We need our own firefighting drone. Our crews do fire watch and first response on industrial sites, and they lose minutes carrying extinguishers up to roofs, racks and gantries. Make it an electric quadcopter that carries two of the 2 kg powder extinguishers we already refill, and empties them forwards so that the powder lands 3.5 m ahead. Each is 127 mm across and 274 mm from sole to neck, weighs 3.8 kg full at 15 bar, and has a squeeze lever, a safety pin, an M14 x 1.5 outlet and a weighted dip hose, so it works in any position. The pilot must be able to fire one and keep the other, and neither may go off while people handle the craft.

It has to hover for 9 minutes with the full 4 kg of powder. Our chargers take 12-cell, 44.4 V packs, and we plan on 3.6 kW in the hover. Two people lift it, so 32 kg at most at take-off. Some of our landing spots are tight: the turning rotors have to fit in a square of 1.9 m. In the van it gets a bay 1.2 m long, 700 mm wide and 750 mm high. Unpacking, packing, reloading and changing the battery have to work without tools. It lives outdoors in rain, spray and drifting powder, and it should shrug off a landing at 1.2 m/s.

We'd build 60 a year for our own depots. Cost matters in the ordinary way: a mid-priced machine, with the money where a failure would hurt someone. We have a good general workshop with machining, sheet metal, welding, some printers and an electronics bench, and outside suppliers for castings, forgings, mouldings, rubber, springs, gears, circuit boards and coatings.

## Design

**What the flight time asks of the rotors**

I plan on 29 kg at take-off: 25 kg of craft with empty cylinders, and 4 kg of powder. Each rotor then lifts 71 N. An 838 mm disc has 0.552 m², so ideal hover power is 71^1.5 / √(2 × 1.2 × 0.552) ≈ 520 W a rotor. At 60% overall efficiency, four take 3.5 kW. Nine minutes use 520 Wh; a 44.4 V, 16 Ah pack holds 710 Wh.

**Layout choices**

| Choice | Option | At the brief's limits | Result |
|---|---|---|---|
| Rotor | 600 mm | 4.8 kW; 9 minutes take 730 Wh | pack is flat |
| | 878 mm, filling 1.9 m | 3.3 kW, but the folded pod hangs 533 mm below a pin 508 mm up | needs taller legs |
| | 776 mm | 3.7 kW | over the planned 3.6 kW |
| | 838 mm, on the same arms | 3.5 kW; 1,757 mm over the discs | chosen |
| Arms | fold sideways | two 461 mm arms share 331 mm between joints | must stack at two heights |
| | unplug | power contacts open to rain at every packing | rejected |
| | fold down | pods stop 47 mm above the floor | chosen |
| Extinguishers | upright under the tray | 84 mm ground clearance, valves out of reach | rejected |
| | lying side by side | 213 mm clearance, valves at the open rear | chosen |

The powder in the lying cylinders is centred within about 10 mm of the rotor centre lengthways, so emptying them hardly shifts the pitch balance. Firing one removes 2 kg at 76 mm to one side: 1.5 N m, which the rotors trim out.

**A joint that thrust closes**

The fold pin lies 32 mm below the arm's axis and the stop screw 27.5 mm above it. Peak thrust of 140 N at 416 mm gives 58 N m and presses the joint shut with 58 / 0.0595 ≈ 980 N. With the pin on top, the latch would carry that on every flight.

The latch holds only the arm's weight and landing shocks. Its roller goes 6° over centre, and a sprung catch secures the lever. A conical washer clamps the fork onto dry steel shims; the nut is set until an unlatched arm just stays level.

The arm is 40 x 1.5 mm aluminium tube. At the sleeve's mouth, 140 N × 352 mm / 1,683 mm³ = 29 MPa. Carbon would save about 0.3 kg in all, 1% of take-off mass, so it isn't worth its price here.

**Forces against what is there**

| Axis | Needs | Has |
|---|---|---|
| Rotor, hover | 2.7 N m at 2,600 rpm | motor, 3.6 N m continuous |
| Rotor, peak | 2.7 × (3,650 / 2,600)² = 5.3 N m | 5.8 N m |
| Fold, thrust | 980 N at the stop | M5 screw, about 70 MPa |
| Latch, landing | 1.7 kg of pod at 16 g: 111 N m / 0.062 m = 1.8 kN | 35 MPa bearing in the lever, 72 MPa shear in its 4 mm pins |
| Valve | 231 N on the poppet / 7.4 = 31 N, plus its spring | actuator, 200 N |

The motor's stack is 24 mm long. One of 16 mm gives 2.4 N m continuously, less than full-load hover asks, and an overheated motor drops the craft. At 24 mm the hover makes (2.7 / 3.6)² = 56% of the heat that the motor can shed, which leaves room for sun, gusts and climbing. The longer motors and wider rotors add 1 kg.

The drive is direct, so there is no reducer. Two 6901 bearings in each motor take the thrust. Blades fold on 6 mm shoulder screws, held in a hub below and a strap above.

**Landing**

At 1.2 m/s the craft brings ½ × 29 × 1.2² = 21 J, plus 3 J from its weight as the legs give. Four splayed legs flex about 11 mm at 1.1 kN each: 4 × ½ × 1,100 × 0.011 = 24 J. Bending below the tray hanger is 1,100 × 142 / 464 = 337 MPa, and nearer 390 MPa at the hanger's bolt hole. The skids, whose feet stand 169 mm beyond the legs, see 1,100 × 169 / 464 = 401 MPa. 6061 yields at about 275 MPa and 7075 at about 500 MPa, so legs and skids are 7075. That alloy welds badly, so cast tees clasp the tubes.

**Getting the powder out**

A self-locking actuator pulls each valve lever through a fork with 2 mm of lost motion either way. Hoses and check valves join both outlets at one manifold, so either cylinder fires alone. A steel pipe leads on to a 16 mm lance.

The nozzle sits on the centreline, 790 mm ahead of centre and about 220 mm below the blades. The shortest bonded joint, where the pipe sits 12 mm deep in the manifold, carries 15 bar × 201 mm² = 302 N over 603 mm² of glue, or 0.5 MPa.

Safety pins stay in until take-off. The valve driver's bridges get power only through an arming switch that is off at power-up. When the rotors stop, the driver runs both actuators home, which takes 1 s, and a second later it opens the switch, whatever the potentiometers say. It must also refuse arming while the rotors stand; that lock isn't in the model yet.

**Pieces and processes at 60 a year**

| Pieces | Material | Process and what it asks |
|---|---|---|
| Hinge root and sleeve, latch lever, catch, rotor hub, strap | 7075-T6 | milled; inside radii suit standard cutters |
| Motor mount, pod cover, leg socket, hanger, rail, manifold, lever fork | 6061-T6 | milled |
| Plates, tray, cage frames, keeper, mast bracket, lance clamps | 6061-T6 | laser-cut flat, no bends |
| Arm tube, lance, cage hoops and rods, mast | 6061-T6 | sawn stock |
| Legs, skids | 7075-T6 | sawn tube, cross-drilled |
| Tee halves, 480 a year | A356 | investment cast, parted on the joint face |
| Canopy | ASA, 2 mm | vacuum formed, trimmed |
| Canopy blocks; battery guides | ASA; PETG | printed |
| Skid feet | EPDM | moulded |
| Seals, battery pad; gaskets, liners | EPDM sheet; foam | laser-cut |
| Feed pipe | stainless 304 | three bends, powder coated |
| Lance coupling, standoffs; tip fitting; nozzle, latch roller | 6061; brass; stainless 303 | turned |
| Catch spring | stainless 304 | coiled |
| Two boards | FR4 | bought assembled, varnished |

Motors, speed controllers, blades, battery, flight controller, actuators, converters and hose fittings are bought.

**Leads and hoses**

Each arm carries two 12 AWG leads and a signal lead inside the joint and tube. They lie in waves that folding draws straight, and slit rubber discs keep them off the metal. Two 6 AWG leads feed the power board through an anti-spark plug, which is also the isolator. On the board each arm has its own 80 A fuse, which passes the arm's 58 A peak and cuts the arm off if its leads are shorted. The 12 x 9 mm hoses push into collets and are heat-set to their bends.

**Assembly and service**

The tray comes first, with hangers, lance and cage, then the legs. Arms are built and adjusted on the bench, screwed to the lower plate, and set on the leg sockets. Boards, upper plate and canopy follow, then manifold, extinguishers, battery and propellers.

To reload, the crew puts the safety pins in, frees the hoses, pulls two detent pins, undoes one thumb screw and slides the cylinders out backwards. Spare cylinders carry their own elbows. The battery is held by two straps. The canopy has four screws from below, and the antenna mast slides back 26 mm to let it off.

**Check against the brief**

| Target | Verdict |
|---|---|
| Two extinguishers, 4 kg of powder | met |
| Fire one, keep the other | met by separate valves and check valves |
| No discharge in handling | met with the pins in, which block both levers; after a flight, until they are back in, the self-locking actuators hold the levers: when the rotors stop, both valves shut and the arming switch then opens by itself, which is to be tried; if the power fails during firing, that valve stays open, and the crew must keep clear until its cylinder is empty |
| Powder lands 3.5 m ahead | to be tested, with the recoil |
| 9 minutes; 3.6 kW | 520 of 710 Wh and 3.5 kW by calculation; to be tested |
| 44.4 V pack | met |
| 32 kg | 29 kg by estimate, 9% under; open until the craft is weighed |
| Rotors in a 1.9 m square | met, 1,757 mm each way |
| Van bay | met: about 1,080 x 580 x 669 mm with the levers left up |
| No tools | met for folding, reloading and battery |
| Rain, spray, powder | pods sealed at the seam and drained, boards varnished; to be tested |
| Landing at 1.2 m/s | legs and skids hold by calculation when all four feet land together; the latch pins bend at 1,800 N × 6.4 mm / 4 / 6.28 mm³ = 460 MPa, about where unhardened stainless pins yield, so hardened ones must replace them; these, and landing on one leg first, are to be tested |
| 60 a year | met: only canopy, tees and feet need shaped tools |
| Mid price | not costed; parts and labour must be priced before release |

Trade-offs:
- The wider rotors on the same arms leave 81 mm between neighbouring discs.
- Peak current is 58 A through 60 A arm plugs and 230 A through the 250 A main plug. Margins of 3% and 8% on unmeasured peaks prove neither plug; if the peaks come out higher, larger plugs must go in.
- Losing one rotor loses the craft, so it may fly only over ground closed to everyone, as far out as it could fall. The flight controller, once programmed, holds it to 5 m/s, and to 3 m/s in the climb, and cuts the other three motors within 0.3 s of a rotor's failure. Until then they can add 3 × 140 N / 25 kg × 0.3 s = 5 m/s to the empty craft. From 30 m up it falls for 2.8 s and lands 10 × 2.8 = 28 m out, plus about 3 m for its own size and the flight before the cut. The ground is closed as far out as the craft flies high, plus 15 m: here 45 m. Whether the sites can close that much is still to be asked of the buyer; if not, the craft needs more rotors.
- The nozzle is still 89 mm behind the discs' front edge. A longer lance would fit the van, but it already overhangs its front clamp by 693 mm.

Next steps; the release waits for all six:
1. Weigh the craft, then measure hover power, flight time, peak currents and the motors' heat at full load.
2. Short an arm's leads on the bench, and see that its fuse blows before the pack's protection trips.
3. Program the speed and climb limits, the valves' closing, the switch-off, the arming lock and the motor cut, and try them all.
4. Ask the buyer whether the sites can close enough ground, then write the closed ground, and the wait at an open valve, into the crew's instructions.
5. Fit hardened latch pins, then test the powder's throw and recoil, the sealing against rain, spray and powder, and the landings.
6. Price parts and labour.

design.py (build123d, millimetres) builds the pieces and their assembly, and ends with product, the parts list, where each made piece names the folder of its shop programs. Its other words: bodies: what moves as one, the first standing still; joins: how the copies of a body hold; joints: a tree, each at 0 in the pose drawn; stops: copies that meet at the end of a range; followers: pushed along until they touch; springs: their two ends; cables: drawn only; order: each copy with the way it comes from, and how far; show: about six seconds of the product at work; yearly: how many are made in a year; spec: the ratings, loads, sizes and flows of such a product; drives: what moves each axis; tools: tool points with their payload; balances: it walks, flies, swims or balances. Part 1 of 4:

FILE: design.py
"""Firefighting quadcopter: four folding arms, two extinguishers and a forward lance. The lance points to -x; the craft's left is -y."""
import math

from build123d import *


# ---------------------------------------------------------------- layout
ARM_Z = 540  # arm axis above the floor
MOTOR_R = 650  # rotor axis from the centre
SEAM_R = 234  # face of the fold joint from the centre
ARM_ANGLES = (225, 315, 45, 135)
ARM_NAMES = ("front left", "rear left", "rear right", "front right")
PROP_ANGLES = (93, 90, 92, 84)  # each propeller from its arm
ARM_D = 40
TUBE_WALL = 1.5
PLATE_T = 3
LEAD_IN = 0.5
PRESS = 0.02  # a dowel's hole is this much under size
RUN = 0.03  # a reamed running hole is this much over size
SLIP = 0.1  # play of a pin or pilot in its hole
TUBE_PLAY = 0.25  # play of drawn tube, which is a little oval, in its socket
GLUE = 0.05  # gap a side for adhesive
SLIT = 1.5
PITCH = {3: 0.5, 4: 0.7, 5: 0.8, 6: 1, 12: 1.5, 14: 1.5, 16: 1.5, 30: 1.5}
CLEAR = {3: 3.4, 4: 4.5, 5: 5.5, 6: 6.6}
CORNER_6, CORNER_8, CORNER_10, CORNER_12 = 3.2, 4.2, 5.2, 6.2  # inside radii that end mills of these sizes leave

# ---------------------------------------------------------------- fold joint: x along the arm from the seam, z from the arm axis
JOINT_R = 23
JOINT_BORE = 36  # cable way
ROOT_BACK, ROOT_NECK = -73, -32  # the square block between the plates
ROOT_SCREWS = [(x, y) for x in (-66, -40) for y in (-17.5, 17.5)]
FOLD_Z, FOLD_PIN, FOLD_PIN_L, FOLD_ANGLE = -32, 6, 25, 90
BRAKE_T, BRAKE_H = 1.2, 1.38  # the conical washer under the fold pin's nut draws the fork onto two dry steel shims: 7 N m of friction
FOLD_SHIM_T = 1  # picked, in steps of 0.1, to fill the fork
FORK_W, FORK_GAP, EAR_R, EAR_BACK = 26, 16.55, 7, -14
KNUCKLE_W, KNUCKLE_Z, BUSH_D, BUSH_L = 14.5, -39.5, 8, 6
LUG_W, LUG_TOP = 10, 42.5
SEAM_GAP, STOP_Z, STOP_L, STOP_BITE = 0.3, 27.5, 8, 0.03  # the faces stand apart; the arm bears on a set screw, which sets the latch's preload
CAM_OFFSET, CAM_CREST = 6, -14  # the centre of the horn's flank, from the lever pin: the roller goes 6 degrees over centre
GUARD_T, GUARD_SINK, GUARD_HOLE, GUARD_Z, GUARD_SLIT = 5, 3, 11, -9, 0.8  # rubber in both mouths keeps the leads off the metal
LEVER_AT, LEVER_PIN, LEVER_ANGLE = (-5, 36), 4, 60
SLEEVE_L, TUBE_STOP, CROSS_PIN_X, CROSS_PIN = 64, 16, 44, 4
CLAMP_FROM, CLAMP_Z, CLAMP_SCREW_Z, CLAMP_SCREWS = 38, -33, -28.5, (44, 58)
SLEEVE_SAW, SLEEVE_SAW_AT = 50, (42, -43)
RAMP_FROM, RAMP_TO, RAMP_TOP = 20.5, 34, 30
LIP_FROM, LIP_END, LIP_UNDER, LIP_TOP = 50, 72, 24.5, 26.5  # the catch hooks under it
# lever: from its pin
LEVER_NOSE, LEVER_HEAD, LEVER_TIP = -12, 26, 104
LEVER_TOP, LEVER_TIP_TOP, BRIDGE_Z = 14, 5, 8
HEAD_W, HANDLE_W, HEAD_SLOT, CATCH_SLOT, SHOULDER_X = 24, 16, 11.2, 10.4, 24
ROLLER_AT, ROLLER_D, ROLLER_L = (18, -6.5), 6, 11
CATCH_AT, CATCH_PIN, CATCH_ANGLE, CATCH_ROOF = (76, -5), 3, 20, 2.5
# catch: from its pin
CATCH_TAIL, CATCH_TOE, CATCH_TIP, CATCH_CORNER, CATCH_PAD, CATCH_PAD_W = 20, -7.1, -0.5, 1.6, 12, 22
SPRING_X, SPRING_D, SPRING_WIRE, SPRING_FOOT, SPRING_L, SPRING_FREE, SPRING_SEAT = 8, 4, 0.6, -1, 11, 13.2, 4.5

# ---------------------------------------------------------------- motor pod: from the rotor axis at the height of the arm axis
POD_R, POD_TOP, POD_BOTTOM, POD_SPLIT = 45, 23.5, -17, 0.5
SOCKET_END, SOCKET_STOP = -100, -48
POD_FACE = -39  # flat behind the socket
FLANGE_W, FLANGE_T, FLANGE_END = 60, 6, -54
FLANGE_SCREWS = [(x, y) for x in (-89, -79) for y in (-26, 26)]
DRUM_SCREWS, DRUM_BOSS_R, DRUM_SINK, HEAD_SEAT = [(30.5, -25.5), (30.5, 25.5)], 5.5, 2.5, 6.2
SIGHT_HOLES, SIGHT_D = (-83, -63), 10
CLOCK_X, CLOCK_PIN = -74, 4  # the pin that keeps the rotor axis upright
ROOM_R, ROOM_FLAT, ROOM_TOP, ROOM_FLOOR, CHANNEL_W = 41, -35, 10, -14.5, 20
DECK_Z, MOTOR_PILOT = 14, 30
DECK_FLAT = -36.5  # the wall round the deck stands clear of the winding
MOTOR_SCREWS = [(22 * math.cos(math.radians(a)), 22 * math.sin(math.radians(a))) for a in range(45, 360, 90)]
LEAD_SLOT_X, LEAD_SLOT = 33, (22, 9)
POD_LUG_FROM, POD_LUG_TO, POD_LUG_W, POD_LUG_Z, DRAIN_X, DRAIN_D = -46, -26, 32, -31, -30, 3
GASKET_T, SPACER_D = 1.5, 6
# motor: outrunner 8124
BELL_FROM, BELL_TOP, BELL_T, BELL_WALL = 24.5, 56, 3, 2
STATOR_R, STATOR_YOKE, STATOR_FROM, STATOR_TO, SLOTS, MAGNETS, AIR_GAP = 40.5, (27, 31), 26.5, 50.5, 36, 40, 0.5
BASE_R, BASE_T, SHAFT_D, BEARING_D, BEARING_W, BEARINGS_Z = 28, 7, 12, 24, 6, (14, 44)
ESC_SIZE = (44, 64, 19)
# propeller: z from the top of the bell
HUB_DISC_R, HUB_DISC_T, HUB_L, HUB_W, HUB_T, HUB_PILOT = 23, 5, 96, 22, 14, 3
HUB_SCREWS = [(18 * math.cos(math.radians(a)), 18 * math.sin(math.radians(a))) for a in (60, 120, 240, 300)]
BLADE_PIVOT, BOLT_D, BOLT_L, BLADE_ANGLE = 24, 6, 16, 90
NYLON_T, SHIM_T, DISC_T, DISC_H = 1.6, 0.5, 0.5, 0.65  # the shim is picked, in steps of 0.1, to give the disc spring this height
TANG_W, TANG_L, TANG_T = 24, 27, 6.2
STRAP_L, STRAP_T, RIB_L, RIB_W, RIB_T = 100, 2, 90, 13, 1.5
STRAP_Z = NYLON_T + TANG_T + SHIM_T + DISC_H  # from the blade's seat
BOLT_SEAT = BOLT_L - STRAP_Z - STRAP_T - RIB_T
# blade sections: from the pivot, leading edge, trailing edge, pitch angle, thickness
BLADE_ROWS = [(TANG_L, 12, -12, 0, 6), (42, 18, -19, 12, 6), (62, 21, -36, 18, 6.5), (82, 22, -46, 18, 6.5), (135, 22, -42, 14, 6),
              (205, 20, -33, 10, 4.5), (285, 16, -22, 7, 3.2), (395, 11, -10, 5, 2)]

# ---------------------------------------------------------------- centre frame under the canopy
LOWER_Z, UPPER_Z = ARM_Z - JOINT_R - PLATE_T, ARM_Z + JOINT_R
BAY_Z = LOWER_Z + PLATE_T
LOWER_HALF, UPPER_HALF, PLATE_TIP_W = 144, 112, 48
OPENING, OPENING_CUT = (186, 124), 25
STANDOFFS = [(a * x, b * y) for x, y in ((104, 48), (40, 105)) for a in (-1, 1) for b in (-1, 1)]
STANDOFF_D = 8
CANOPY_SCREWS = [(x, y) for x in (-137, 137) for y in (-62, 62)]
POWER_AT, POWER_SIZE, POWER_T, BOARD_LIFT = (78, 0), (120, 84), 2, 8
POWER_HOLES = [(x, y) for x in (-54, 24) for y in (-36, 36)]
ARM_SOCKETS, SOCKET_PIN_Y, SOCKET_PITCH = [(-42, -1), (-24, -1), (-24, 1), (-42, 1)], 30, 7.2
INLET_X, INLET_Y, INLET_HOLE = 52, 24, 5.8
FUSE_SIZE, FUSES = (16, 9, 8), [(x, y) for x in (-12, 6) for y in (-16, 16)]  # one for each arm
AUX_AT, VALVE_AT, SENSE_AT = (-54, -6), (-36, -17), (-54, 12)
DRIVER_AT, DRIVER_SIZE, DRIVER_T = (0, 118), (68, 44), 1.6
DRIVER_HOLES = [(x, y) for x in (-29, 29) for y in (-17, 17)]
DRIVER_SUPPLY, DRIVER_SIGNAL, DRIVER_OUTLETS = (-28, 0), (-12, -17), [(21, -8.5), (21, 8.5)]
CONTROLLER_AT, CONTROLLER_SIZE = (-68, 0), (50, 44, 18)
CONTROLLER_HOLES = [(x, y) for x in (-20, 20) for y in (-27, 27)]
PORT_Z, PORT_PITCH, PORT_WIDTHS = 11, 15, (8, 13.75)  # JST GH, 5 and 10 ways
WIDE_PORTS = (4, 8)  # valve driver and antenna
REGULATOR_AT, REGULATOR_SIZE = (-4, -12), (30, 20, 8)
CONVERTER_AT, CONVERTER_SIZE = (0, -122), (60, 28, 14)
RECEIVER_AT, RECEIVER_SIZE = (-10, -84), (44, 26, 10)
AERIALS, AERIAL_D, AERIAL_L, AERIAL_STUD = [(126, -84), (-48, 134)], 10, 45, 8  # under the frame, in sight of the ground
GROMMET_HOLE, GROMMET_BORE, SIGNAL_HOLE_AT = 22, 17, (116, 72)  # it passes the leads with their plugs on
GLAND_HOLE, GLANDS = 16.3, [(POWER_AT[0] + INLET_X, y) for y in (-INLET_Y, INLET_Y)]
ACCESS_D = 7

# ---------------------------------------------------------------- canopy: z from the skirt's edge
CANOPY_Z, CANOPY_WALL = 514.5, 2
SKIRT_HALF, SHOULDER_HALF, SHOULDER_Z = 148, 143, 69
CROWN_X, CROWN_Y, CROWN_Z = 96, 70, 95
SHOULDER_ROUND, CROWN_ROUND_X, CROWN_ROUND_Y = 10, 36, 8
HOOD_R, HOOD_W, HOOD_ROUND, HOOD_TOP, HOOD_ARCH, HOOD_BEVEL = 210, 65, 5, 78, 50, 6
ARCH_R = 25
BLOCK_SIZE, INSERT_L = (14, 24, 14), 6  # glued blocks that take the screws
MAST_X, MAST_D, MAST_L = 157, 12, 89
MAST_FLATS, MAST_KEY, MAST_STUB = 8, 2.5, 10  # flats at both ends fix the compass's heading
BRACKET_SCREWS, BRACKET_W, BRACKET_SLIDE = (112, 138), 22, 26  # slackened, they let the mast slide back from over the canopy
PUCK_D, PUCK_H = 62, 14

# ---------------------------------------------------------------- landing gear: z along the leg, y across it and inward
LEG_X, LEG_D, LEG_WALL, LEG_SPLAY, LEG_L = 66, 20, 2, 20, 506
SKID_Y, SKID_Z, SKID_L = 270, 19, 496
SPLAY = math.radians(LEG_SPLAY)
LEG_TOP = (LOWER_Z - SKID_Z) / math.cos(SPLAY)  # where the leg's axis meets the lower plate
SPARE_HOLE, SPARE_D = 321, 3
COLLAR_R, COLLAR_FLATS = 13.5, 26
SOCKET_L, SOCKET_HEAD, SOCKET_HEAD_SIZE, SOCKET_FLOOR = 51, 19, (44, 32), 10
SOCKET_BOLT, SOCKET_EAR_W, SOCKET_CLAMP = -35, 11, (-18, -44)
SOCKET_PLAY, SOCKET_SAW, SOCKET_SAW_AT = 0.15, 40, (-28, -28)  # the slit runs the barrel's length, so that one screw shuts it on the leg
SOCKET_SCREWS = [(x, y) for x in (-13, 13) for y in (-9, 9)]
TEE_R, TEE_L, TEE_H, TEE_GAP = 13, 42, 34, 0.5
TEE_EAR_X, TEE_EAR_Z, TEE_EAR_R, TEE_EAR_T, TEE_BOLTS, TEE_BOSS_D, TEE_BOSS = 16, 29, 4.5, 5, (0, 23), 8, 13.5
FOOT_END, FOOT_L, FOOT_MOUTH, FOOT_TAPER, FOOT_GROOVES, FOOT_GRIP = 255, 62, 27, 32, (15, 29), 0.8
TRAY_Z, TRAY_SIZE, TRAY_EAR = 407, (222, 224), (90, 266)
HANGER_S = (TRAY_Z + PLATE_T - SKID_Z) / math.cos(SPLAY)
HANGER_H, HANGER_WEB, HANGER_WEB_H, HANGER_BOLT = 29, 14, 20, 17
HANGER_SCREWS = [(x, 1.5) for x in (-34, 0, 34)]

# ---------------------------------------------------------------- battery
BATTERY_X, BATTERY_SIZE, BATTERY_ROUND, PAD_SIZE, PAD_T = -4, (217, 150, 80), 3, (162, 128), 5  # a compact cased 12S 16 Ah pack
BELT_X, BELT_W, BELT_T, BELT_BAR, BELT_SLOT = 28, 20, 1.2, (101, 106), 3  # each strap goes round a bar of the tray at both sides
GUIDE_PLAY, GUIDE_W, GUIDE_H, GUIDE_HOOK, GUIDE_RELIEF, GUIDE_SCREW = 0.5, 10, 12, (5, 15), (80.5, 3), (84, 102)
PLUG_Z, PLUG_IN, PLUG_L, PLUG_LEAD_Y = 425, 10, 18, 13

# ---------------------------------------------------------------- cables
BATTERY_LEAD, POWER_LEAD, PHASE_LEAD, SUPPLY_LEAD, SIGNAL_LEAD, COAX, CABLE_BEND = 8, 4.5, 3.2, 4, 3, 2, 3.1
PAIR_Y, PAIR_Z, SIGNAL_Z, BAY_BEND = 2.5, -10, -5.5, -118  # in the arm, from the seam
SLACK_FROM, SLACK_STEP, SLACK_Z, SLACK_BENDS = 70, 32, (-13, 9), 7  # waves in the tube, which the fold draws straight
LOOM_Z, DROP_X, DROP_Z, TIE_X, LOOP_X, LOOP_Z = 549, 25, 370, 42, 180, 477

# ---------------------------------------------------------------- cage and discharge
CAGE_Y, CAGE_Z, CAGE_R, CAGE_FRONT, CAGE_REAR = 76, 317, 75, -140, 138
BAND_T, BAND_X, BAND_W, SHROUD_W = 1.5, -22, 52, 60
BAND_HOLES, SHROUD_HOLES = (-14, 14), (-21, -3)
SHROUD_X = CAGE_REAR - SHROUD_W / 2
RING_R, BAR_H, FRONT_T = 64.5, 28, 4  # the front frame bears the actuators' pull, 300 N each
ROD_D, ROD_R, ROD_ANGLES = 8, 69.2, (135, 45, 0, -45, -135)  # from outboard
RAIL_W, RAIL_H, RAIL_WALL, RAIL_END, RAIL_BOSS, RAIL_SCREW_X, RAIL_END_Y = 40, 15, 2.5, 13, 11, -100, 12
RAIL_BOLTS = [BAND_X + x for x in BAND_HOLES] + [SHROUD_X + x for x in SHROUD_HOLES]
CYLINDER_R, CYLINDER_WALL, NECK_X, NECK_R = 63.5, 1.5, 138, 19
BOOT_X, BOOT_L, BUFFER_T = -136, 26, 5
LINER_T, LINER_W, LINER_ARC, LINER_ANGLES = 12, 20, 30, (67.5, -22.5, -112.5, 157.5)  # foam pads in bands and shrouds grip the cylinders
KEEPER_T, KEEPER_TOP, KEEPER_SCREW_Z, KEEPER_PRESS, KEEPER_HOLE = 4, 65, 50, (40, 30), 6.5  # it presses each shoulder at this radius and angle from inboard
# valve: x from the neck's face, y along the lever
VALVE_ANGLE, OUTLET_X, OUTLET_R, PORT_THREAD, PORT_L, PASSAGE = 60, 14, 20, 14, 8, 10  # hose outlet M14 x 1.5
SEAT_X, VALVE_TOP, VALVE_PIVOT, TRIGGER_T, TRIGGER_W, TRIGGER_END, FREE_TRAVEL = 6, 27, (36, -14), 3, 14, 49, 0.6
HANDLE_X, HANDLE_END, SAFETY_AT, SAFETY_D, SAFETY_PULL = 17, 62, (32.8, 20), 3, 25
PULL_R, STROKE, ROD_SHOULDER, ROD_STUD = 90, 25, 34, 8
FORK_SIZE, FORK_BASE, FORK_SLOT, FORK_PIN_X, FORK_PIN = (24, 10, 19.6), 10, 15, 19.5, 5  # from the rod's shoulder; the lever has 2 of lost motion each way
ACTUATOR_L, ACTUATOR_SCREWS = 76, [(PULL_R + 14, -6), (PULL_R + 14, 6)]
ELBOW_H, ELBOW_L, FITTING_D, CHECK_L, HOSE_D, HOSE_BORE, HOSE_IN = 14, 26, 19, 36, 12, 9, 16
# manifold: x from the rear frame, z from its gallery
GALLERY_Z, MANIFOLD_L, MANIFOLD_W, MANIFOLD_BOTTOM, MANIFOLD_TOP = 255, 77, 24, -10, 20
MANIFOLD_EAR, MANIFOLD_SCREWS, MANIFOLD_PORTS, PIPE_PORT, PIPE_SEAT = (8, 47, 18), [(-17, 9), (17, 9)], (11, 33), 55, 8
LANCE_D, LANCE_Z, LANCE_FRONT, LANCE_REAR = 16, 396, -735, 128
PIPE_WALL, PIPE_X, PIPE_BEND = 1.5, 220, 24
JOG_Z, JOG_ANGLE = 332, 35  # where the pipe turns in toward the manifold
PIPE_SOCKET = LANCE_D + 0.5  # the pipe is bonded at both ends, and the epoxy takes up its error
COUPLING_X, COUPLING_L, COUPLING_D, COUPLING_STOP = 112, 38, 22, 2
SADDLE_X, SADDLE_W, SADDLE_T, SADDLE_H, SADDLE_SCREW, SADDLE_GAP = 92, 42, 10, TRAY_Z - LANCE_Z, 15, 0.5
TIP_X, TIP_L, TIP_AF, TIP_GROOVE, TIP_THREAD = -719, 44, 20, (19, 4, 18.5), 12
NOZZLE_STEM, NOZZLE_L, NOZZLE_GROOVE, NOZZLE_GRIP, NOZZLE_HEAD, NOZZLE_RIM, NOZZLE_BORE, NOZZLE_MOUTH = (14, 15), 27, (9, 3, 12), 24, 26, 4, 8, 14
NOZZLE_FLUTES, FLUTE_R = 6, 13.5

LOW, HIGH = (Align.CENTER, Align.CENTER, Align.MIN), (Align.CENTER, Align.CENTER, Align.MAX)
PX, NX, PY, NY, PZ, NZ = (1, 0, 0), (-1, 0, 0), (0, 1, 0), (0, -1, 0), (0, 0, 1), (0, 0, -1)
LEG_UP = (0, -math.sin(SPLAY), math.cos(SPLAY))  # the product's z as a leg sees it
LEVEL = Plane((0, 0, 0), x_dir=PX, z_dir=LEG_UP)


# ================================================================ features
def at(point, way=PZ):
    """A place at point, with its z along way."""
    return Location(Plane(point, z_dir=way))


def polar(r, degrees):
    return r * math.cos(math.radians(degrees)), r * math.sin(math.radians(degrees))


def outline(*corners):
    """A face through corners (x, y); (x, y, r) rounds that one."""
    with BuildSketch(mode=Mode.PRIVATE) as face:
        Polygon(*[c[:2] for c in corners], align=None)
        for c in corners:
            if len(c) > 2:
                fillet(face.vertices().sort_by_distance((c[0], c[1], 0))[0], c[2])
    return face.sketch


def span(x0, x1, y0, y1):
    return outline((x0, y0), (x1, y0), (x1, y1), (x0, y1))


def round_off(sketch, radius, *points):
    """Rounds the corners of the sketch that lie nearest to points."""
    fillet([sketch.vertices().sort_by_distance((*p, 0))[0] for p in points], radius)


def blend(sketch, r, radius, centre=(0, 0)):
    """Rounds the inside corners where ribs leave a circle of radius r."""
    lines = [v for e in sketch.edges().filter_by(GeomType.LINE) for v in e.vertices()]
    round_off(sketch, radius, *{(round(v.X, 4), round(v.Y, 4)) for v in lines if abs(math.dist((v.X, v.Y), centre) - r) < 1e-4})


def block(x0, x1, y0, y1, z0, z1, mode=Mode.ADD):
    with Locations((x0, y0, z0)):
        Box(x1 - x0, y1 - y0, z1 - z0, align=Align.MIN, mode=mode)


def boss(d, point, way, length, mode=Mode.ADD):
    with Locations(at(point, way)):
        Cylinder(d / 2, length, align=LOW, mode=mode)


def drill(d, point, way, depth, tip=False):
    boss(d, point, way, depth, Mode.SUBTRACT)
    if tip:
        with Locations(at(Vector(point) + Vector(way) * depth, way)):
            Cone(d / 2, 0, 0.3 * d, align=LOW, mode=Mode.SUBTRACT)


def seat(d, point, way, depth):
    """A flat-bottomed bore with a lead-in."""
    drill(d, point, way, depth)
    with Locations(at(point, way)):
        Cone(d / 2 + LEAD_IN, d / 2, LEAD_IN, align=LOW, mode=Mode.SUBTRACT)


def tap(m, point, way, depth):
    """A blind thread, drilled three pitches deeper."""
    drill(m, point, way, depth)
    drill(m - PITCH[m], point, way, depth + 3 * PITCH[m], tip=True)


def turned(*profile):
    """A solid of revolution about z, through (r, z)."""
    with BuildPart(mode=Mode.PRIVATE) as part:
        revolve(Plane.XZ * outline(*profile), Axis.Z)
    return part.part


def tube(d, wall, length, way=PZ):
    boss(d, (0, 0, 0), way, length)
    drill(d - 2 * wall, (0, 0, 0), way, length)


def holes(d, points):
    with Locations(*points):
        Circle(d / 2, mode=Mode.SUBTRACT)


# ================================================================ places
def arm_place(k, r=0):
    return Rot(0, 0, ARM_ANGLES[k]) * Pos(r, 0, ARM_Z)


def leg_place(x, turn, s=0):
    return Rot(0, 0, turn) * Pos(x, -SKID_Y, SKID_Z) * Rot(-LEG_SPLAY, 0, 0) * Pos(0, 0, s)


def point(place, *p):
    return tuple(round(v, 4) for v in (place * Pos(*p)).position)


def way(place, *v):
    return tuple(round(c, 6) for c in (place * Pos(*v)).position - place.position)


ARMS, SIDES = range(4), (-1, 1)
HINGES = [arm_place(k, SEAM_R) for k in ARMS]
LEVERS = [h * Pos(LEVER_AT[0], 0, LEVER_AT[1]) for h in HINGES]
CATCHES = [v * Pos(CATCH_AT[0], 0, CATCH_AT[1]) for v in LEVERS]
PODS = [arm_place(k, MOTOR_R) for k in ARMS]
PROPS = [p * Pos(0, 0, BELL_TOP) * Rot(0, 0, a) for p, a in zip(PODS, PROP_ANGLES)]
PIVOTS = [p * Rot(0, 0, a) * Pos(BLADE_PIVOT, 0, HUB_T) for p in PROPS for a in (0, 180)]
LEGS = [(x, turn) for turn in (0, 180) for x in (-LEG_X, LEG_X)]
TEES = [leg_place(*leg) for leg in LEGS]
SOCKETS = [leg_place(*leg, LEG_TOP) for leg in LEGS]
HANGERS = [leg_place(0, turn, HANGER_S) for turn in (0, 180)]
FEET = [at((end * FOOT_END, side * SKID_Y, SKID_Z), (-end, 0, 0)) for side in SIDES for end in SIDES]
VALVE_TURNS = (-VALVE_ANGLE, 180 + VALVE_ANGLE)
NECKS = [Pos(NECK_X, side * CAGE_Y, CAGE_Z) for side in SIDES]
VALVES = [n * Rot(a, 0, 0) for n, a in zip(NECKS, VALVE_TURNS)]
ROOT_HOLES = [point(h, x, y, 0)[:2] for h in HINGES for x, y in ROOT_SCREWS]
SOCKET_HOLES = [point(s * LEVEL.location, x, y, 0)[:2] for s in SOCKETS for x, y in SOCKET_SCREWS]
HANGER_HOLES = [point(h * LEVEL.location, x, y, 0)[:2] for h in HANGERS for x, y in HANGER_SCREWS]
SADDLE_HOLES = [(a * SADDLE_X, b * SADDLE_SCREW) for a in SIDES for b in SIDES]
POWER_POSTS = [(POWER_AT[0] + x, POWER_AT[1] + y) for x, y in POWER_HOLES]
DRIVER_POSTS = [(DRIVER_AT[0] + x, DRIVER_AT[1] + y) for x, y in DRIVER_HOLES]
DAMPERS = [(CONTROLLER_AT[0] + x, CONTROLLER_AT[1] + y) for x, y in CONTROLLER_HOLES]
LOWER_TAPS = DAMPERS + [(x, 0) for x in BRACKET_SCREWS]
GUIDE_HOLES = [(BATTERY_X + a * GUIDE_SCREW[0], b * GUIDE_SCREW[1]) for b in SIDES for a in SIDES]
# in the cage's frames: y and z from the middle between the cylinders
RODS = [(side * (CAGE_Y + polar(ROD_R, a)[0]), polar(ROD_R, a)[1]) for side in SIDES for a in ROD_ANGLES]
RAIL_ENDS = [(side * CAGE_Y + y, CAGE_R + RAIL_H / 2) for side in SIDES for y in (-RAIL_END_Y, RAIL_END_Y)]
PULL_HOLES = [(point(v, 0, PULL_R, 0)[1], point(v, 0, PULL_R, 0)[2] - CAGE_Z) for v in VALVES]
ACTUATOR_HOLES = [(point(v, 0, *s)[1], point(v, 0, *s)[2] - CAGE_Z) for v in VALVES for s in ACTUATOR_SCREWS]
REAR_FACE = CAGE_REAR + PLATE_T
MANIFOLD_HOLES = [(y, GALLERY_Z + z - CAGE_Z) for y, z in MANIFOLD_SCREWS]
KEEPER_FEET = [(side * (CAGE_Y - polar(*KEEPER_PRESS)[0]), polar(*KEEPER_PRESS)[1]) for side in SIDES]
FORKS = [v * Pos(CAGE_REAR - NECK_X + ROD_SHOULDER, PULL_R, 0) for v in VALVES]
FORK_PINS = [f * Rot(90 - 90 * side, 0, 90) * Pos(0, -FORK_PIN_X, FORK_SIZE[2] / 2) for f, side in zip(FORKS, SIDES)]  # rings outboard
CHECKS = [Pos(REAR_FACE + x, 0, GALLERY_Z + MANIFOLD_TOP) for x in MANIFOLD_PORTS]
BOARD_Z = BAY_Z + BOARD_LIFT
CONTROLLER = Pos(*CONTROLLER_AT, BOARD_Z)
# the controller's sockets, x pointing out: left and right side, then front and rear
PORTS = ([CONTROLLER * Pos(n * PORT_PITCH, side * CONTROLLER_SIZE[1] / 2, PORT_Z) * Rot(0, 0, 90 * side) for side in SIDES for n in (-1, 0, 1)]
         + [CONTROLLER * Pos(-CONTROLLER_SIZE[0] / 2, 0, PORT_Z) * Rot(0, 0, 180)] + [CONTROLLER * Pos(CONTROLLER_SIZE[0] / 2, side * PORT_PITCH / 2, PORT_Z) for side in SIDES])
OUTLETS = [Pos(POWER_AT[0] + x, side * SOCKET_PIN_Y, BOARD_Z + POWER_T) * Rot(0, 0, 90 * side) for x, side in ARM_SOCKETS]
TUBE_L = MOTOR_R + SOCKET_STOP - SEAM_R - TUBE_STOP
LEG_FOOT = LEG_TOP - SOCKET_FLOOR - LEG_L
CAGE_L = CAGE_REAR - CAGE_FRONT
TRAY_TOP = TRAY_Z + PLATE_T
PIPE_END = LANCE_REAR + COUPLING_STOP
TIP_SOCKET = TIP_X - LANCE_FRONT


def hose_run(k):
    """A hose arches in an upright plane from its elbow's corner to its check valve: the corner, the level way there, and the angle at which it starts to rise."""
    corner, axis = Vector(point(VALVES[k], OUTLET_X, -OUTLET_R - ELBOW_H, 0)), Vector(way(VALVES[k], *NY))
    level = Vector(CHECKS[k].position.X - corner.X, -corner.Y, 0)
    return corner, level, math.atan(-level.normalized().dot(axis) / axis.Z)


def elbow_place(k):
    _, level, rise = hose_run(k)
    return Location(Plane(point(VALVES[k], OUTLET_X, -OUTLET_R, 0), x_dir=level.normalized() + (0, 0, math.tan(rise)), z_dir=way(VALVES[k], *NY)))


def hose_place(k):
    return CHECKS[k] * Location(Plane((0, 0, CHECK_L - HOSE_IN), x_dir=hose_run(k)[1], z_dir=PZ))


# ================================================================ fold joint
def ribbed(top_w, top, under_w, under):
    """The joint's round section, with a rib above and one below."""
    with BuildSketch(mode=Mode.PRIVATE) as end:
        Circle(JOINT_R)
        add(span(-top_w / 2, top_w / 2, 0, top))
        add(span(-under_w / 2, under_w / 2, under, 0))
        blend(end, JOINT_R, CORNER_10)
    return end.sketch


def make_hinge_root():
    """The fixed half: a block between the plates, a fork for the fold pin, and a lug with the stop screw, whose back stops the open lever."""
    lean = math.radians(LEVER_ANGLE)
    back = lambda z: LEVER_AT[0] + ((z - LEVER_AT[1]) * math.cos(lean) - BRIDGE_Z) / math.sin(lean)
    ear_top, ear_bottom = FOLD_Z + EAR_R, FOLD_Z - EAR_R
    side = outline((ROOT_NECK, JOINT_R), (ROOT_NECK, -JOINT_R), (EAR_BACK, -JOINT_R, CORNER_10), (-EAR_R + 1, ear_bottom, EAR_R - 1), (EAR_R, ear_bottom, EAR_R - 1),
                   (EAR_R, ear_top - 4), (EAR_R - 4, ear_top), (-SEAM_GAP, ear_top), (-SEAM_GAP, LUG_TOP), (back(LUG_TOP), LUG_TOP, 6), (back(JOINT_R), JOINT_R, CORNER_10))
    with BuildPart() as root:
        extrude(Plane.YZ.offset(ROOT_NECK) * ribbed(LUG_W, LUG_TOP, FORK_W, ear_bottom), EAR_R - ROOT_NECK)
        extrude(Plane.XZ * side, JOINT_R + 1, both=True, mode=Mode.INTERSECT)
        block(ROOT_BACK, ROOT_NECK, -JOINT_R, JOINT_R, -JOINT_R, JOINT_R)
        block(ROOT_NECK, EAR_R, -FORK_GAP / 2, FORK_GAP / 2, ear_bottom, -JOINT_R, Mode.SUBTRACT)
        seat(JOINT_BORE, (ROOT_BACK, 0, 0), PX, -ROOT_BACK)
        seat(JOINT_BORE, (-SEAM_GAP, 0, 0), NX, 1)
        drill(FOLD_PIN + RUN, (0, -JOINT_R, FOLD_Z), PY, 2 * JOINT_R)
        drill(LEVER_PIN + RUN, (LEVER_AT[0], -JOINT_R, LEVER_AT[1]), PY, 2 * JOINT_R)  # the pins are bonded, as a press fit would crack 7075 in the wet
        tap(5, (-SEAM_GAP, 0, STOP_Z), NX, STOP_L + 2)
        for x, y in ROOT_SCREWS:
            tap(4, (x, y, JOINT_R), NZ, 8.5)
            tap(4, (x, y, -JOINT_R), PZ, 8.5)
    return root.part


def horn(top):
    """The latch roller runs down its flank, draws the arm onto the stop screw and passes over centre."""
    centre = Vector(LEVER_AT) + polar(CAM_OFFSET, CAM_CREST)
    flank = (Vector(LEVER_AT) + ROLLER_AT - centre).length - ROLLER_D / 2
    rise = JOINT_R + CORNER_10 - centre.Y
    throat = centre + (math.sqrt((flank + CORNER_10) ** 2 - rise ** 2), rise)
    waist, crown = centre + (throat - centre).normalized() * flank, (centre.X + math.sqrt(flank ** 2 - (top - centre.Y) ** 2), top)
    with BuildSketch(mode=Mode.PRIVATE) as side:
        with BuildLine():
            Polyline(crown, (0, top), (0, 0), (throat.X, 0), (throat.X, JOINT_R))
            RadiusArc((throat.X, JOINT_R), waist, CORNER_10)
            RadiusArc(waist, crown, -flank)
        make_face()
    return side.sketch


def make_hinge_sleeve():
    """The folding half: knuckle with a stop heel, horn for the latch roller, slit clamp for the tube."""
    horn_top, heel = LEVER_AT[1] + BRIDGE_Z, FOLD_Z + JOINT_R
    cam = horn(horn_top)
    with BuildPart() as sleeve:
        extrude(Plane.YZ.offset(heel) * ribbed(LUG_W, horn_top, KNUCKLE_W, KNUCKLE_Z), LIP_END - heel)
        with BuildSketch(Plane.XZ):
            add(cam)
            add(outline((0, JOINT_R), (0, -JOINT_R - 1), (-3, -JOINT_R - 1), (heel + 1.5, FOLD_Z + 3.5), (heel, FOLD_Z - 4), (heel, KNUCKLE_Z, 1), (6, KNUCKLE_Z, 5),
                        (12, -JOINT_R, CORNER_10), (CLAMP_FROM, -JOINT_R, CORNER_10), (CLAMP_FROM, CLAMP_Z, 1), (SLEEVE_L, CLAMP_Z), (SLEEVE_L, LIP_UNDER), (LIP_END, LIP_UNDER),
                        (LIP_END, LIP_TOP, 1), (LIP_FROM + 8, LIP_TOP), (LIP_FROM, JOINT_R, CORNER_10), (RAMP_TO, JOINT_R, CORNER_10), (RAMP_FROM + 2, RAMP_TOP), (RAMP_FROM, RAMP_TOP),
                        (RAMP_FROM, JOINT_R, CORNER_10)))
        extrude(amount=JOINT_R + 1, both=True, mode=Mode.INTERSECT)
        seat(JOINT_BORE, (0, 0, 0), PX, SLEEVE_L)
        seat(ARM_D + TUBE_PLAY, (SLEEVE_L, 0, 0), NX, SLEEVE_L - TUBE_STOP)
        with BuildSketch(Plane.XZ):
            with Locations((SLEEVE_SAW_AT[0] + SLEEVE_SAW / 2, SLEEVE_SAW_AT[1])):
                SlotCenterToCenter(SLEEVE_SAW, SLEEVE_SAW)
        extrude(amount=SLIT / 2, both=True, mode=Mode.SUBTRACT)
        drill(BUSH_D, (0, -JOINT_R, FOLD_Z), PY, 2 * JOINT_R)
        drill(CROSS_PIN, (CROSS_PIN_X, -JOINT_R, 0), PY, 2 * JOINT_R)
        for x in CLAMP_SCREWS:
            drill(3, (x, 0, CLAMP_SCREW_Z), NY, KNUCKLE_W)
            drill(CLEAR[3], (x, 0, CLAMP_SCREW_Z), PY, KNUCKLE_W)
    return sleeve.part


def make_latch_lever():
    cx, cz = CATCH_AT
    side = outline((LEVER_NOSE, BRIDGE_Z), (-7, -7.5, 4), (LEVER_HEAD - 3.5, -11, 4), (LEVER_HEAD, BRIDGE_Z, CORNER_6), (LEVER_HEAD + 9, BRIDGE_Z), (cx - 18, CATCH_ROOF, CORNER_6),
                   (cx - 8, CATCH_ROOF, CORNER_6), (cx - 5, cz - 5.5, 4.5), (cx + 5, cz - 5.5, 4.5), (cx + 8, CATCH_ROOF, CORNER_6), (LEVER_TIP - 8, CATCH_ROOF, CORNER_6),
                   (LEVER_TIP - 3, -1), (LEVER_TIP, -1, 1), (LEVER_TIP, LEVER_TIP_TOP, 1), (LEVER_HEAD, LEVER_TOP), (LEVER_NOSE, LEVER_TOP, 4))
    step = (HEAD_W - HANDLE_W) / 2
    with BuildPart() as lever:
        extrude(Plane.XZ * side, HEAD_W / 2, both=True)
        with BuildSketch():
            add(outline((SHOULDER_X, HEAD_W / 2), (SHOULDER_X + step, HANDLE_W / 2), (LEVER_TIP, HANDLE_W / 2), (LEVER_TIP, HEAD_W / 2)))
            mirror(about=Plane.XZ)
        extrude(amount=LEVER_TOP, both=True, mode=Mode.SUBTRACT)
        block(LEVER_NOSE, LEVER_HEAD + 8, -HEAD_SLOT / 2, HEAD_SLOT / 2, -LEVER_TOP, BRIDGE_Z, Mode.SUBTRACT)
        block(cx - 14, cx + 14, -CATCH_SLOT / 2, CATCH_SLOT / 2, -LEVER_TOP, CATCH_ROOF, Mode.SUBTRACT)
        drill(SPRING_SEAT, (cx + SPRING_X, 0, cz + SPRING_FOOT), PZ, SPRING_L)
        for d, (x, z) in ((LEVER_PIN, (0, 0)), (LEVER_PIN, ROLLER_AT), (CATCH_PIN, CATCH_AT)):
            drill(d + RUN, (x, -HEAD_W / 2, z), PY, HEAD_W)
    return lever.part


def make_latch_roller():
    with BuildPart() as roller:
        tube(ROLLER_D, (ROLLER_D - LEVER_PIN - RUN) / 2, ROLLER_L)
    return roller.part


def make_catch():
    """Its toe hooks under the sleeve's lip, right below the pin; the heel stops it. Its pad stands out at both sides of the handle, and the fingers that lift the lever free it."""
    roof, turn = CATCH_ROOF - CATCH_AT[1], math.radians(CATCH_ANGLE)
    tail_top = (roof - CATCH_TAIL * math.sin(turn)) / math.cos(turn)
    side = outline((-4.5, roof), (-4.5, -3.6, 3), (2.7, -3.6, CATCH_CORNER), (2.7, CATCH_TOE, CATCH_CORNER), (CATCH_TIP, CATCH_TOE), (CATCH_TIP, CATCH_TOE - 0.7), (CATCH_TIP + 2.5, -9.8), (5.7, -9.8, 2),
                   (5.7, -3, CATCH_CORNER), (CATCH_TAIL, -3, 1), (CATCH_TAIL, tail_top), (4.5, tail_top, CATCH_CORNER), (-2, roof))
    with BuildPart() as catch:
        extrude(Plane.XZ * side, LUG_W / 2, both=True)
        extrude(Plane.XZ * (side & span(CATCH_PAD, CATCH_TAIL, CATCH_TOE, roof)), CATCH_PAD_W / 2, both=True)
        drill(CATCH_PIN + SLIP, (0, -LUG_W / 2, 0), PY, LUG_W)
        drill(SPRING_SEAT, (SPRING_X, 0, SPRING_FOOT), PZ, roof)
    return catch.part


def make_catch_spring():
    with BuildPart() as spring:
        tube(SPRING_D, SPRING_WIRE, SPRING_L)
    return spring.part


def lead_guard(*openings):
    """A rubber disc in the cable way, slit so that it goes over the leads; openings are (d, y, z)."""
    with BuildPart(mode=Mode.PRIVATE) as disc:
        with BuildSketch():
            Circle(JOINT_BORE / 2 - GLUE)
            for d, y, z in openings:
                holes(d, [(y, z)])
            add(span(-GUARD_SLIT / 2, GUARD_SLIT / 2, -JOINT_BORE, SIGNAL_Z), mode=Mode.SUBTRACT)
        extrude(amount=GUARD_T)
    return disc.part


def make_root_seal():
    """Grips the leads and shuts the bay against the open fold."""
    return lead_guard((SIGNAL_LEAD, 0, SIGNAL_Z), *[(POWER_LEAD, side * PAIR_Y, PAIR_Z) for side in SIDES])


def make_sleeve_guard():
    """The leads slide through it as the arm folds."""
    return lead_guard((GUARD_HOLE, 0, GUARD_Z))


def make_arm_tube():
    with BuildPart() as arm:
        tube(ARM_D, TUBE_WALL, TUBE_L, PX)
        drill(CROSS_PIN + SLIP, (CROSS_PIN_X - TUBE_STOP, -ARM_D / 2, 0), PY, ARM_D)
        drill(CLOCK_PIN + SLIP, (TUBE_L + CLOCK_X - SOCKET_STOP, 0, 0), NZ, ARM_D)
    return arm.part


# ================================================================ motor pod
def pod_plan():
    with BuildSketch(mode=Mode.PRIVATE) as plan:
        Circle(POD_R)
        add(span(SOCKET_END, 0, -JOINT_R, JOINT_R))
        blend(plan, POD_R, CORNER_10)
        add(outline((SOCKET_END, -FLANGE_W / 2, 3), (FLANGE_END, -FLANGE_W / 2, 1.5), (FLANGE_END, FLANGE_W / 2, 1.5), (SOCKET_END, FLANGE_W / 2, 3)))
        round_off(plan, CORNER_10, (FLANGE_END, JOINT_R), (FLANGE_END, -JOINT_R))
    return plan.sketch


def pod_room(wired):
    """The hollow of the drum; wired: with the screw bosses and the channel from the tube."""
    flat = ROOM_FLAT if wired else DECK_FLAT
    corner = math.sqrt(ROOM_R ** 2 - flat ** 2)
    with BuildSketch(mode=Mode.PRIVATE) as room:
        Circle(ROOM_R)
        add(span(flat, ROOM_R + 1, -ROOM_R - 1, ROOM_R + 1), mode=Mode.INTERSECT)
        round_off(room, CORNER_10, (flat, corner), (flat, -corner))
        if wired:
            holes(2 * DRUM_BOSS_R, DRUM_SCREWS)
            fillet([v for v in room.vertices() if any(abs(math.dist((v.X, v.Y), p) - DRUM_BOSS_R) < 1e-4 for p in DRUM_SCREWS) and abs(math.hypot(v.X, v.Y) - ROOM_R) < 1e-4], CORNER_10)
            add(span(SOCKET_STOP - 1, 0, -CHANNEL_W / 2, CHANNEL_W / 2))
    return room.sketch


def socket_waste(lug=False):
    """What is cut away round the tube socket, seen along the arm."""
    with BuildSketch(mode=Mode.PRIVATE) as keep:
        Circle(JOINT_R)
        Rectangle(2 * POD_R, 2 * FLANGE_T)
        blend(keep, JOINT_R, CORNER_12)
        if lug:
            add(span(-POD_LUG_W / 2, POD_LUG_W / 2, -POD_R, 0))
            blend(keep, JOINT_R, CORNER_12)
    return span(-FLANGE_W / 2 - 1, FLANGE_W / 2 + 1, POD_LUG_Z - 1, POD_TOP + 1) - keep.sketch


def make_motor_mount():
    """Upper half of the pod: the motor stands on its deck, and it clamps the tube against the cover."""
    with BuildPart() as mount:
        extrude(Plane.XY.offset(POD_SPLIT) * pod_plan(), POD_TOP - POD_SPLIT)
        extrude(Plane.YZ.offset(SOCKET_END) * socket_waste(), POD_FACE - SOCKET_END, mode=Mode.SUBTRACT)
        drill(ARM_D, (SOCKET_END, 0, 0), PX, SOCKET_STOP - SOCKET_END)
        extrude(pod_room(True), ROOM_TOP, mode=Mode.SUBTRACT)
        extrude(Plane.XY.offset(DECK_Z) * pod_room(False), POD_TOP, mode=Mode.SUBTRACT)
        seat(MOTOR_PILOT + SLIP, (0, 0, DECK_Z), NZ, DECK_Z)
        with BuildSketch():
            with Locations((LEAD_SLOT_X, 0)):
                SlotOverall(*LEAD_SLOT, rotation=90)
            with Locations(*MOTOR_SCREWS):
                Circle(CLEAR[4] / 2)
            with Locations(*[(x, 0) for x in SIGHT_HOLES]):
                Circle(SIGHT_D / 2)
        extrude(amount=POD_TOP, mode=Mode.SUBTRACT)
        for x, y in FLANGE_SCREWS:
            drill(CLEAR[3], (x, y, 0), PZ, POD_TOP)
            drill(HEAD_SEAT, (x, y, FLANGE_T), PZ, POD_TOP)
        for x, y in DRUM_SCREWS:
            tap(3, (x, y, POD_SPLIT), PZ, 8)
    return mount.part


def make_pod_cover():
    """Lower half of the pod: holds and cools the speed controller."""
    half = POD_LUG_W / 2
    with BuildPart() as cover:
        extrude(Plane.XY.offset(POD_BOTTOM) * pod_plan(), -POD_BOTTOM - POD_SPLIT)
        extrude(Plane.XY.offset(POD_LUG_Z) * outline((SOCKET_END, -half), (POD_LUG_TO, -half, 4), (POD_LUG_TO, half, 4), (SOCKET_END, half)), POD_BOTTOM - POD_LUG_Z)
        extrude(Plane.YZ.offset(SOCKET_END) * socket_waste(), POD_LUG_FROM - SOCKET_END, mode=Mode.SUBTRACT)
        extrude(Plane.YZ.offset(POD_LUG_FROM) * socket_waste(lug=True), POD_FACE - POD_LUG_FROM, mode=Mode.SUBTRACT)
        drill(ARM_D, (SOCKET_END, 0, 0), PX, SOCKET_STOP - SOCKET_END)
        extrude(pod_room(True), ROOM_FLOOR, mode=Mode.SUBTRACT)
        drill(CLOCK_PIN - PRESS, (CLOCK_X, 0, 0), NZ, -POD_LUG_Z)
        drill(DRAIN_D, (DRAIN_X, 0, 0), NZ, -POD_LUG_Z)
        for x, y in FLANGE_SCREWS:
            drill(3, (x, y, 0), NZ, -POD_BOTTOM)
        for x, y in DRUM_SCREWS:
            drill(CLEAR[3], (x, y, 0), NZ, -POD_BOTTOM)
            drill(HEAD_SEAT, (x, y, POD_BOTTOM), PZ, DRUM_SINK)
    return cover.part


def make_pod_gasket():
    """Keeps spray out of the seam; the pod itself breathes and drains. Spacers on the cover screws set its squeeze."""
    with BuildPart() as gasket:
        with BuildSketch():
            add(pod_plan())
            add(span(SOCKET_STOP + 1, POD_R + 1, -POD_R - 1, POD_R + 1), mode=Mode.INTERSECT)
            add(pod_room(True), mode=Mode.SUBTRACT)
            holes(SPACER_D + 0.4, DRUM_SCREWS)
        extrude(amount=GASKET_T)
    return gasket.part


def make_motor_stator():
    """Base with pilot and bearing tube, and the 36-slot stack."""
    top, web = BEARINGS_Z[1] + BEARING_W, (STATOR_FROM + STATOR_TO) / 2
    with BuildPart() as stator:
        boss(MOTOR_PILOT, (0, 0, DECK_Z), NZ, 3)
        boss(2 * BASE_R, (0, 0, DECK_Z), PZ, BASE_T)
        boss(BEARING_D + 8, (0, 0, DECK_Z), PZ, top - DECK_Z)
        boss(2 * STATOR_YOKE[0] + 1, (0, 0, web - 2), PZ, 4)
        with BuildSketch(Plane.XY.offset(STATOR_FROM)):
            Circle(STATOR_YOKE[1])
            with PolarLocations((STATOR_YOKE[1] + STATOR_R) / 2 - 1, SLOTS):
                Rectangle(STATOR_R - STATOR_YOKE[1], 2.4)
            with PolarLocations(STATOR_R - 0.6, SLOTS):
                Rectangle(1, 5.4)
            Circle(STATOR_YOKE[0], mode=Mode.SUBTRACT)
        extrude(amount=STATOR_TO - STATOR_FROM)
        drill(SHAFT_D + 5, (0, 0, 0), PZ, top)
        for z in BEARINGS_Z:
            drill(BEARING_D, (0, 0, z), PZ, BEARING_W)
        for x, y in MOTOR_SCREWS:
            drill(4, (x, y, DECK_Z), PZ, BASE_T)
    return stator.part


def make_motor_winding():
    """A coil on each tooth, and the ring that links them."""
    middle, low = STATOR_YOKE[1] + 4.2, STATOR_FROM - 2
    with BuildPart() as winding:
        with Locations((0, 0, (STATOR_FROM + STATOR_TO) / 2)):
            with PolarLocations(middle, SLOTS):
                Box(8, 5.2, STATOR_TO - STATOR_FROM + 3.6)
                Box(8, 2.4, STATOR_TO - STATOR_FROM, mode=Mode.SUBTRACT)
        with BuildSketch(Plane.XY.offset(low - 1)):
            Circle(LEAD_SLOT_X + 2)
            Circle(LEAD_SLOT_X - 1, mode=Mode.SUBTRACT)
        extrude(amount=1.5)
    return winding.part


def make_motor_bearing():
    """Sealed ball bearing 6901."""
    ri, ro = SHAFT_D / 2 + 0.02, BEARING_D / 2
    return turned((ri, 0), (ri + 1.8, 0), (ri + 1.8, 0.5), (ro - 1.8, 0.5), (ro - 1.8, 0), (ro, 0), (ro, BEARING_W), (ro - 1.8, BEARING_W), (ro - 1.8, BEARING_W - 0.5),
                  (ri + 1.8, BEARING_W - 0.5), (ri + 1.8, BEARING_W), (ri, BEARING_W))

def make_motor_bell():
    """Bell with its magnets, and the shaft with its end screw."""
    shaft, under, top_bearing, inner = SHAFT_D / 2, BELL_TOP - BELL_T, BEARINGS_Z[1] + BEARING_W, POD_R - BELL_WALL
    with BuildPart() as bell:
        add(turned((0, DECK_Z - 2), (shaft + 1.5, DECK_Z - 2), (shaft + 1.5, DECK_Z - 0.05), (shaft, DECK_Z - 0.05), (shaft, top_bearing), (shaft + 1.5, top_bearing), (shaft + 1.5, top_bearing + 0.5),
                   (HUB_DISC_R - 1, top_bearing + 0.5), (HUB_DISC_R + 1, under), (inner, under), (inner, BELL_FROM), (POD_R, BELL_FROM), (POD_R, BELL_TOP - 1.5), (POD_R - 1.5, BELL_TOP),
                   (shaft, BELL_TOP), (shaft, BELL_TOP + HUB_PILOT), (0, BELL_TOP + HUB_PILOT)))
        with Locations((0, 0, STATOR_FROM)):
            with PolarLocations(STATOR_R + AIR_GAP + 1.25, MAGNETS):
                Box(2.5, 5, STATOR_TO - STATOR_FROM, align=LOW)
        for x, y in HUB_SCREWS:
            drill(4, (x, y, BELL_TOP), NZ, BELL_TOP - top_bearing)
    return bell.part


def make_speed_controller():
    with BuildPart() as esc:
        with BuildSketch():
            RectangleRounded(*ESC_SIZE[:2], 4)
        extrude(amount=ESC_SIZE[2])
    return esc.part


# ================================================================ propeller
def make_propeller_hub():
    """Close sockets take the blades' pull off the threads of their bolts; the post stops each blade where it is folded."""
    with BuildPart() as hub:
        with BuildSketch() as plan:
            Circle(HUB_DISC_R)
            SlotOverall(HUB_L, HUB_W)
            blend(plan, HUB_DISC_R, CORNER_10)
        extrude(amount=HUB_DISC_T)
        with BuildSketch():
            SlotOverall(HUB_L, HUB_W)
        extrude(amount=HUB_T)
        block(TANG_W / 2 - BLADE_PIVOT, BLADE_PIVOT - TANG_W / 2, -HUB_W / 2, HUB_W / 2, HUB_T, HUB_T + NYLON_T + TANG_T)
        seat(SHAFT_D + RUN, (0, 0, 0), PZ, HUB_PILOT + 1)
        for x, y in HUB_SCREWS:
            drill(CLEAR[4], (x, y, 0), PZ, HUB_DISC_T)
        for side in SIDES:
            drill(5, (side * BLADE_PIVOT, 0, 0), PZ, HUB_T)
            seat(BOLT_D + RUN, (side * BLADE_PIVOT, 0, HUB_T), NZ, BOLT_SEAT)
    return hub.part


def make_hub_strap():
    with BuildPart() as strap:
        with BuildSketch():
            SlotOverall(STRAP_L, HUB_W)
        extrude(amount=STRAP_T)
        with BuildSketch():
            SlotOverall(RIB_L, RIB_W)
        extrude(amount=STRAP_T + RIB_T)
        for side in SIDES:
            seat(BOLT_D + RUN, (side * BLADE_PIVOT, 0, STRAP_T + RIB_T), NZ, STRAP_T + RIB_T)
    return strap.part


def aerofoil(x, nose, tail, pitch, thick):
    slope, camber = math.tan(math.radians(pitch)), 0.03 * (nose - tail) * min(pitch / 5, 1)
    def skin(side):
        for u in (0.03, 0.12, 0.3, 0.55, 0.8, 1):
            y = nose + (tail - nose) * u
            half = 0.4 + (thick / 2 - 0.4) * 2.6 * math.sqrt(u) * (1 - u)
            yield x, y, y * slope + camber * (4 * u * (1 - u) - 0.6) + side * half
    points = [*reversed(list(skin(1))), (x, nose, nose * slope - 0.6 * camber), *skin(-1)]
    return Face(Wire([Edge.make_spline([Vector(p) for p in points], parameters=list(range(len(points)))), Edge.make_line(points[-1], points[0])]))


def even(rows, count):
    """Rows at even steps, on curves that pass through the given ones and never overshoot them."""
    rates = [[(v - u) / (b[0] - a[0]) for u, v in zip(a, b)] for a, b in zip(rows, rows[1:])]
    slopes = [rates[0], *([2 * p * q / (p + q) if p * q > 0 else 0 for p, q in zip(a, b)] for a, b in zip(rates, rates[1:])), rates[-1]]
    for n in range(count):
        x = rows[0][0] + (rows[-1][0] - rows[0][0]) * n / (count - 1)
        k = sum(row[0] < x for row in rows[1:-1])
        h = rows[k + 1][0] - rows[k][0]
        t = (x - rows[k][0]) / h
        yield [(1 + 2 * t) * (1 - t) ** 2 * a + t * (1 - t) ** 2 * h * p + t * t * (3 - 2 * t) * b + t * t * (t - 1) * h * q for a, b, p, q in zip(rows[k], rows[k + 1], slopes[k], slopes[k + 1])]


def make_blade_ccw():
    """Origin on the pivot, in the middle of the flat root."""
    half = TANG_W / 2
    with BuildPart() as blade:
        add(Solid.make_loft([aerofoil(*row).outer_wire() for row in even(BLADE_ROWS, 28)]))
        with BuildSketch():
            Circle(half - 0.5)
            add(outline((0, half - 0.5), (0, 0.5 - half), (6, -half), (TANG_L + 1, -half), (TANG_L + 6, 0, 10), (TANG_L + 1, half), (6, half)))
            holes(BOLT_D + SLIP, [(0, 0)])
        extrude(amount=TANG_T / 2, both=True)
    return blade.part


def make_blade_cw():  # one diagonal pair is mirrored, as four of one hand can't fly
    with BuildPart() as blade:
        add(make_blade_ccw())
        mirror(about=Plane.XZ, mode=Mode.REPLACE)
    return blade.part


# ================================================================ centre frame and canopy
def centre_plate(half):
    """A square with a tongue for each hinge root."""
    tip, w = SEAM_R + ROOT_NECK, PLATE_TIP_W / 2
    root = half * math.sqrt(2) - w
    return outline(*[(*point(Rot(0, 0, a), x, y, 0)[:2], r) for a in sorted(ARM_ANGLES) for x, y, r in ((root, -w, 12), (tip, -w, 3), (tip, w, 3), (root, w, 12))])


def make_lower_plate():
    with BuildPart() as plate:
        with BuildSketch():
            add(centre_plate(LOWER_HALF))
            holes(CLEAR[4], ROOT_HOLES + SOCKET_HOLES)
            holes(CLEAR[3], STANDOFFS + CANOPY_SCREWS + POWER_POSTS + DRIVER_POSTS)
            holes(3, LOWER_TAPS)
            holes(GROMMET_HOLE, [SIGNAL_HOLE_AT])
            holes(GLAND_HOLE, GLANDS)
            holes(CLEAR[6], AERIALS)
        extrude(amount=PLATE_T)
    return plate.part


def make_upper_plate():
    x, y, cut = OPENING[0] / 2, OPENING[1] / 2, OPENING_CUT
    opening = outline(*[(*p, 8) for p in ((x, y - cut), (x - cut, y), (cut - x, y), (-x, y - cut), (-x, cut - y), (cut - x, -y), (x - cut, -y), (x, cut - y))])
    with BuildPart() as plate:
        with BuildSketch():
            add(centre_plate(UPPER_HALF))
            add(opening, mode=Mode.SUBTRACT)
            holes(CLEAR[4], ROOT_HOLES)
            holes(CLEAR[3], STANDOFFS)
            holes(ACCESS_D, [p for p in DRIVER_POSTS if p[1] < UPPER_HALF])  # for a driver
        extrude(amount=PLATE_T)
    return plate.part


def make_standoff():
    with BuildPart() as standoff:
        Cylinder(STANDOFF_D / 2, 2 * JOINT_R, align=LOW)
        chamfer(standoff.edges().filter_by(GeomType.CIRCLE), LEAD_IN)
        tap(3, (0, 0, 0), PZ, 7)
        tap(3, (0, 0, 2 * JOINT_R), NZ, 7)
    return standoff.part


SKIRT_SLOPE = (SKIRT_HALF - SHOULDER_HALF) / SHOULDER_Z


def canopy_skin(inset, below=0):
    """The canopy as a solid, inset from its outside, and drawn on below its edge."""
    deep = 20
    def section(crown, crown_round):
        foot = SKIRT_HALF + deep * SKIRT_SLOPE
        shape = outline((-foot, -deep), (foot, -deep), (SHOULDER_HALF, SHOULDER_Z, SHOULDER_ROUND), (crown, CROWN_Z, crown_round), (-crown, CROWN_Z, crown_round), (-SHOULDER_HALF, SHOULDER_Z, SHOULDER_ROUND))
        return Face(shape.face().outer_wire().offset_2d(-inset)) if inset else shape.face()
    with BuildPart(mode=Mode.PRIVATE) as hood:
        for z in (-deep, CROWN_Z):
            with BuildSketch(Plane.XY.offset(z)):
                lean = inset + z * SKIRT_SLOPE
                with Locations((HOOD_R - 50, 0)):
                    RectangleRounded(100 - 2 * lean, HOOD_W - 2 * inset - 1.5 * z * SKIRT_SLOPE, HOOD_ROUND - inset)
        loft(ruled=True)
        with BuildSketch(Plane.YZ):
            with Locations((0, HOOD_TOP - HOOD_ARCH)):
                Circle(HOOD_ARCH - inset)
                Rectangle(2 * HOOD_ARCH, HOOD_TOP, align=(Align.CENTER, Align.MAX))
        extrude(amount=HOOD_R + deep, mode=Mode.INTERSECT)
        edge = HOOD_R - HOOD_TOP * SKIRT_SLOPE - HOOD_BEVEL - inset * math.sqrt(2)
        extrude(Plane.XZ * outline((edge - deep, HOOD_TOP + deep), (edge + deep, HOOD_TOP - deep), (edge + deep, HOOD_TOP + deep)), HOOD_W, both=True, mode=Mode.SUBTRACT)
    with BuildPart(mode=Mode.PRIVATE) as skin:
        extrude(Plane.XZ * section(CROWN_X, CROWN_ROUND_X), HOOD_R, both=True)
        extrude(Plane.YZ * section(CROWN_Y, CROWN_ROUND_Y), HOOD_R, both=True, mode=Mode.INTERSECT)
        with PolarLocations(0, 4, 45):
            add(hood.part)
        split(bisect_by=Plane.XY.offset(-below))
    return skin.part


def make_canopy():
    with BuildPart() as canopy:
        add(canopy_skin(0))
        add(canopy_skin(CANOPY_WALL, below=1), mode=Mode.SUBTRACT)
        for a in ARM_ANGLES:
            with BuildSketch(Plane((*polar(HOOD_R - 15, a), 0), x_dir=(*polar(1, a + 90), 0), z_dir=(*polar(1, a), 0))):
                SlotCenterToCenter(2 * (ARM_Z - CANOPY_Z), 2 * ARCH_R, rotation=90)
            extrude(amount=20, mode=Mode.SUBTRACT)
    return canopy.part
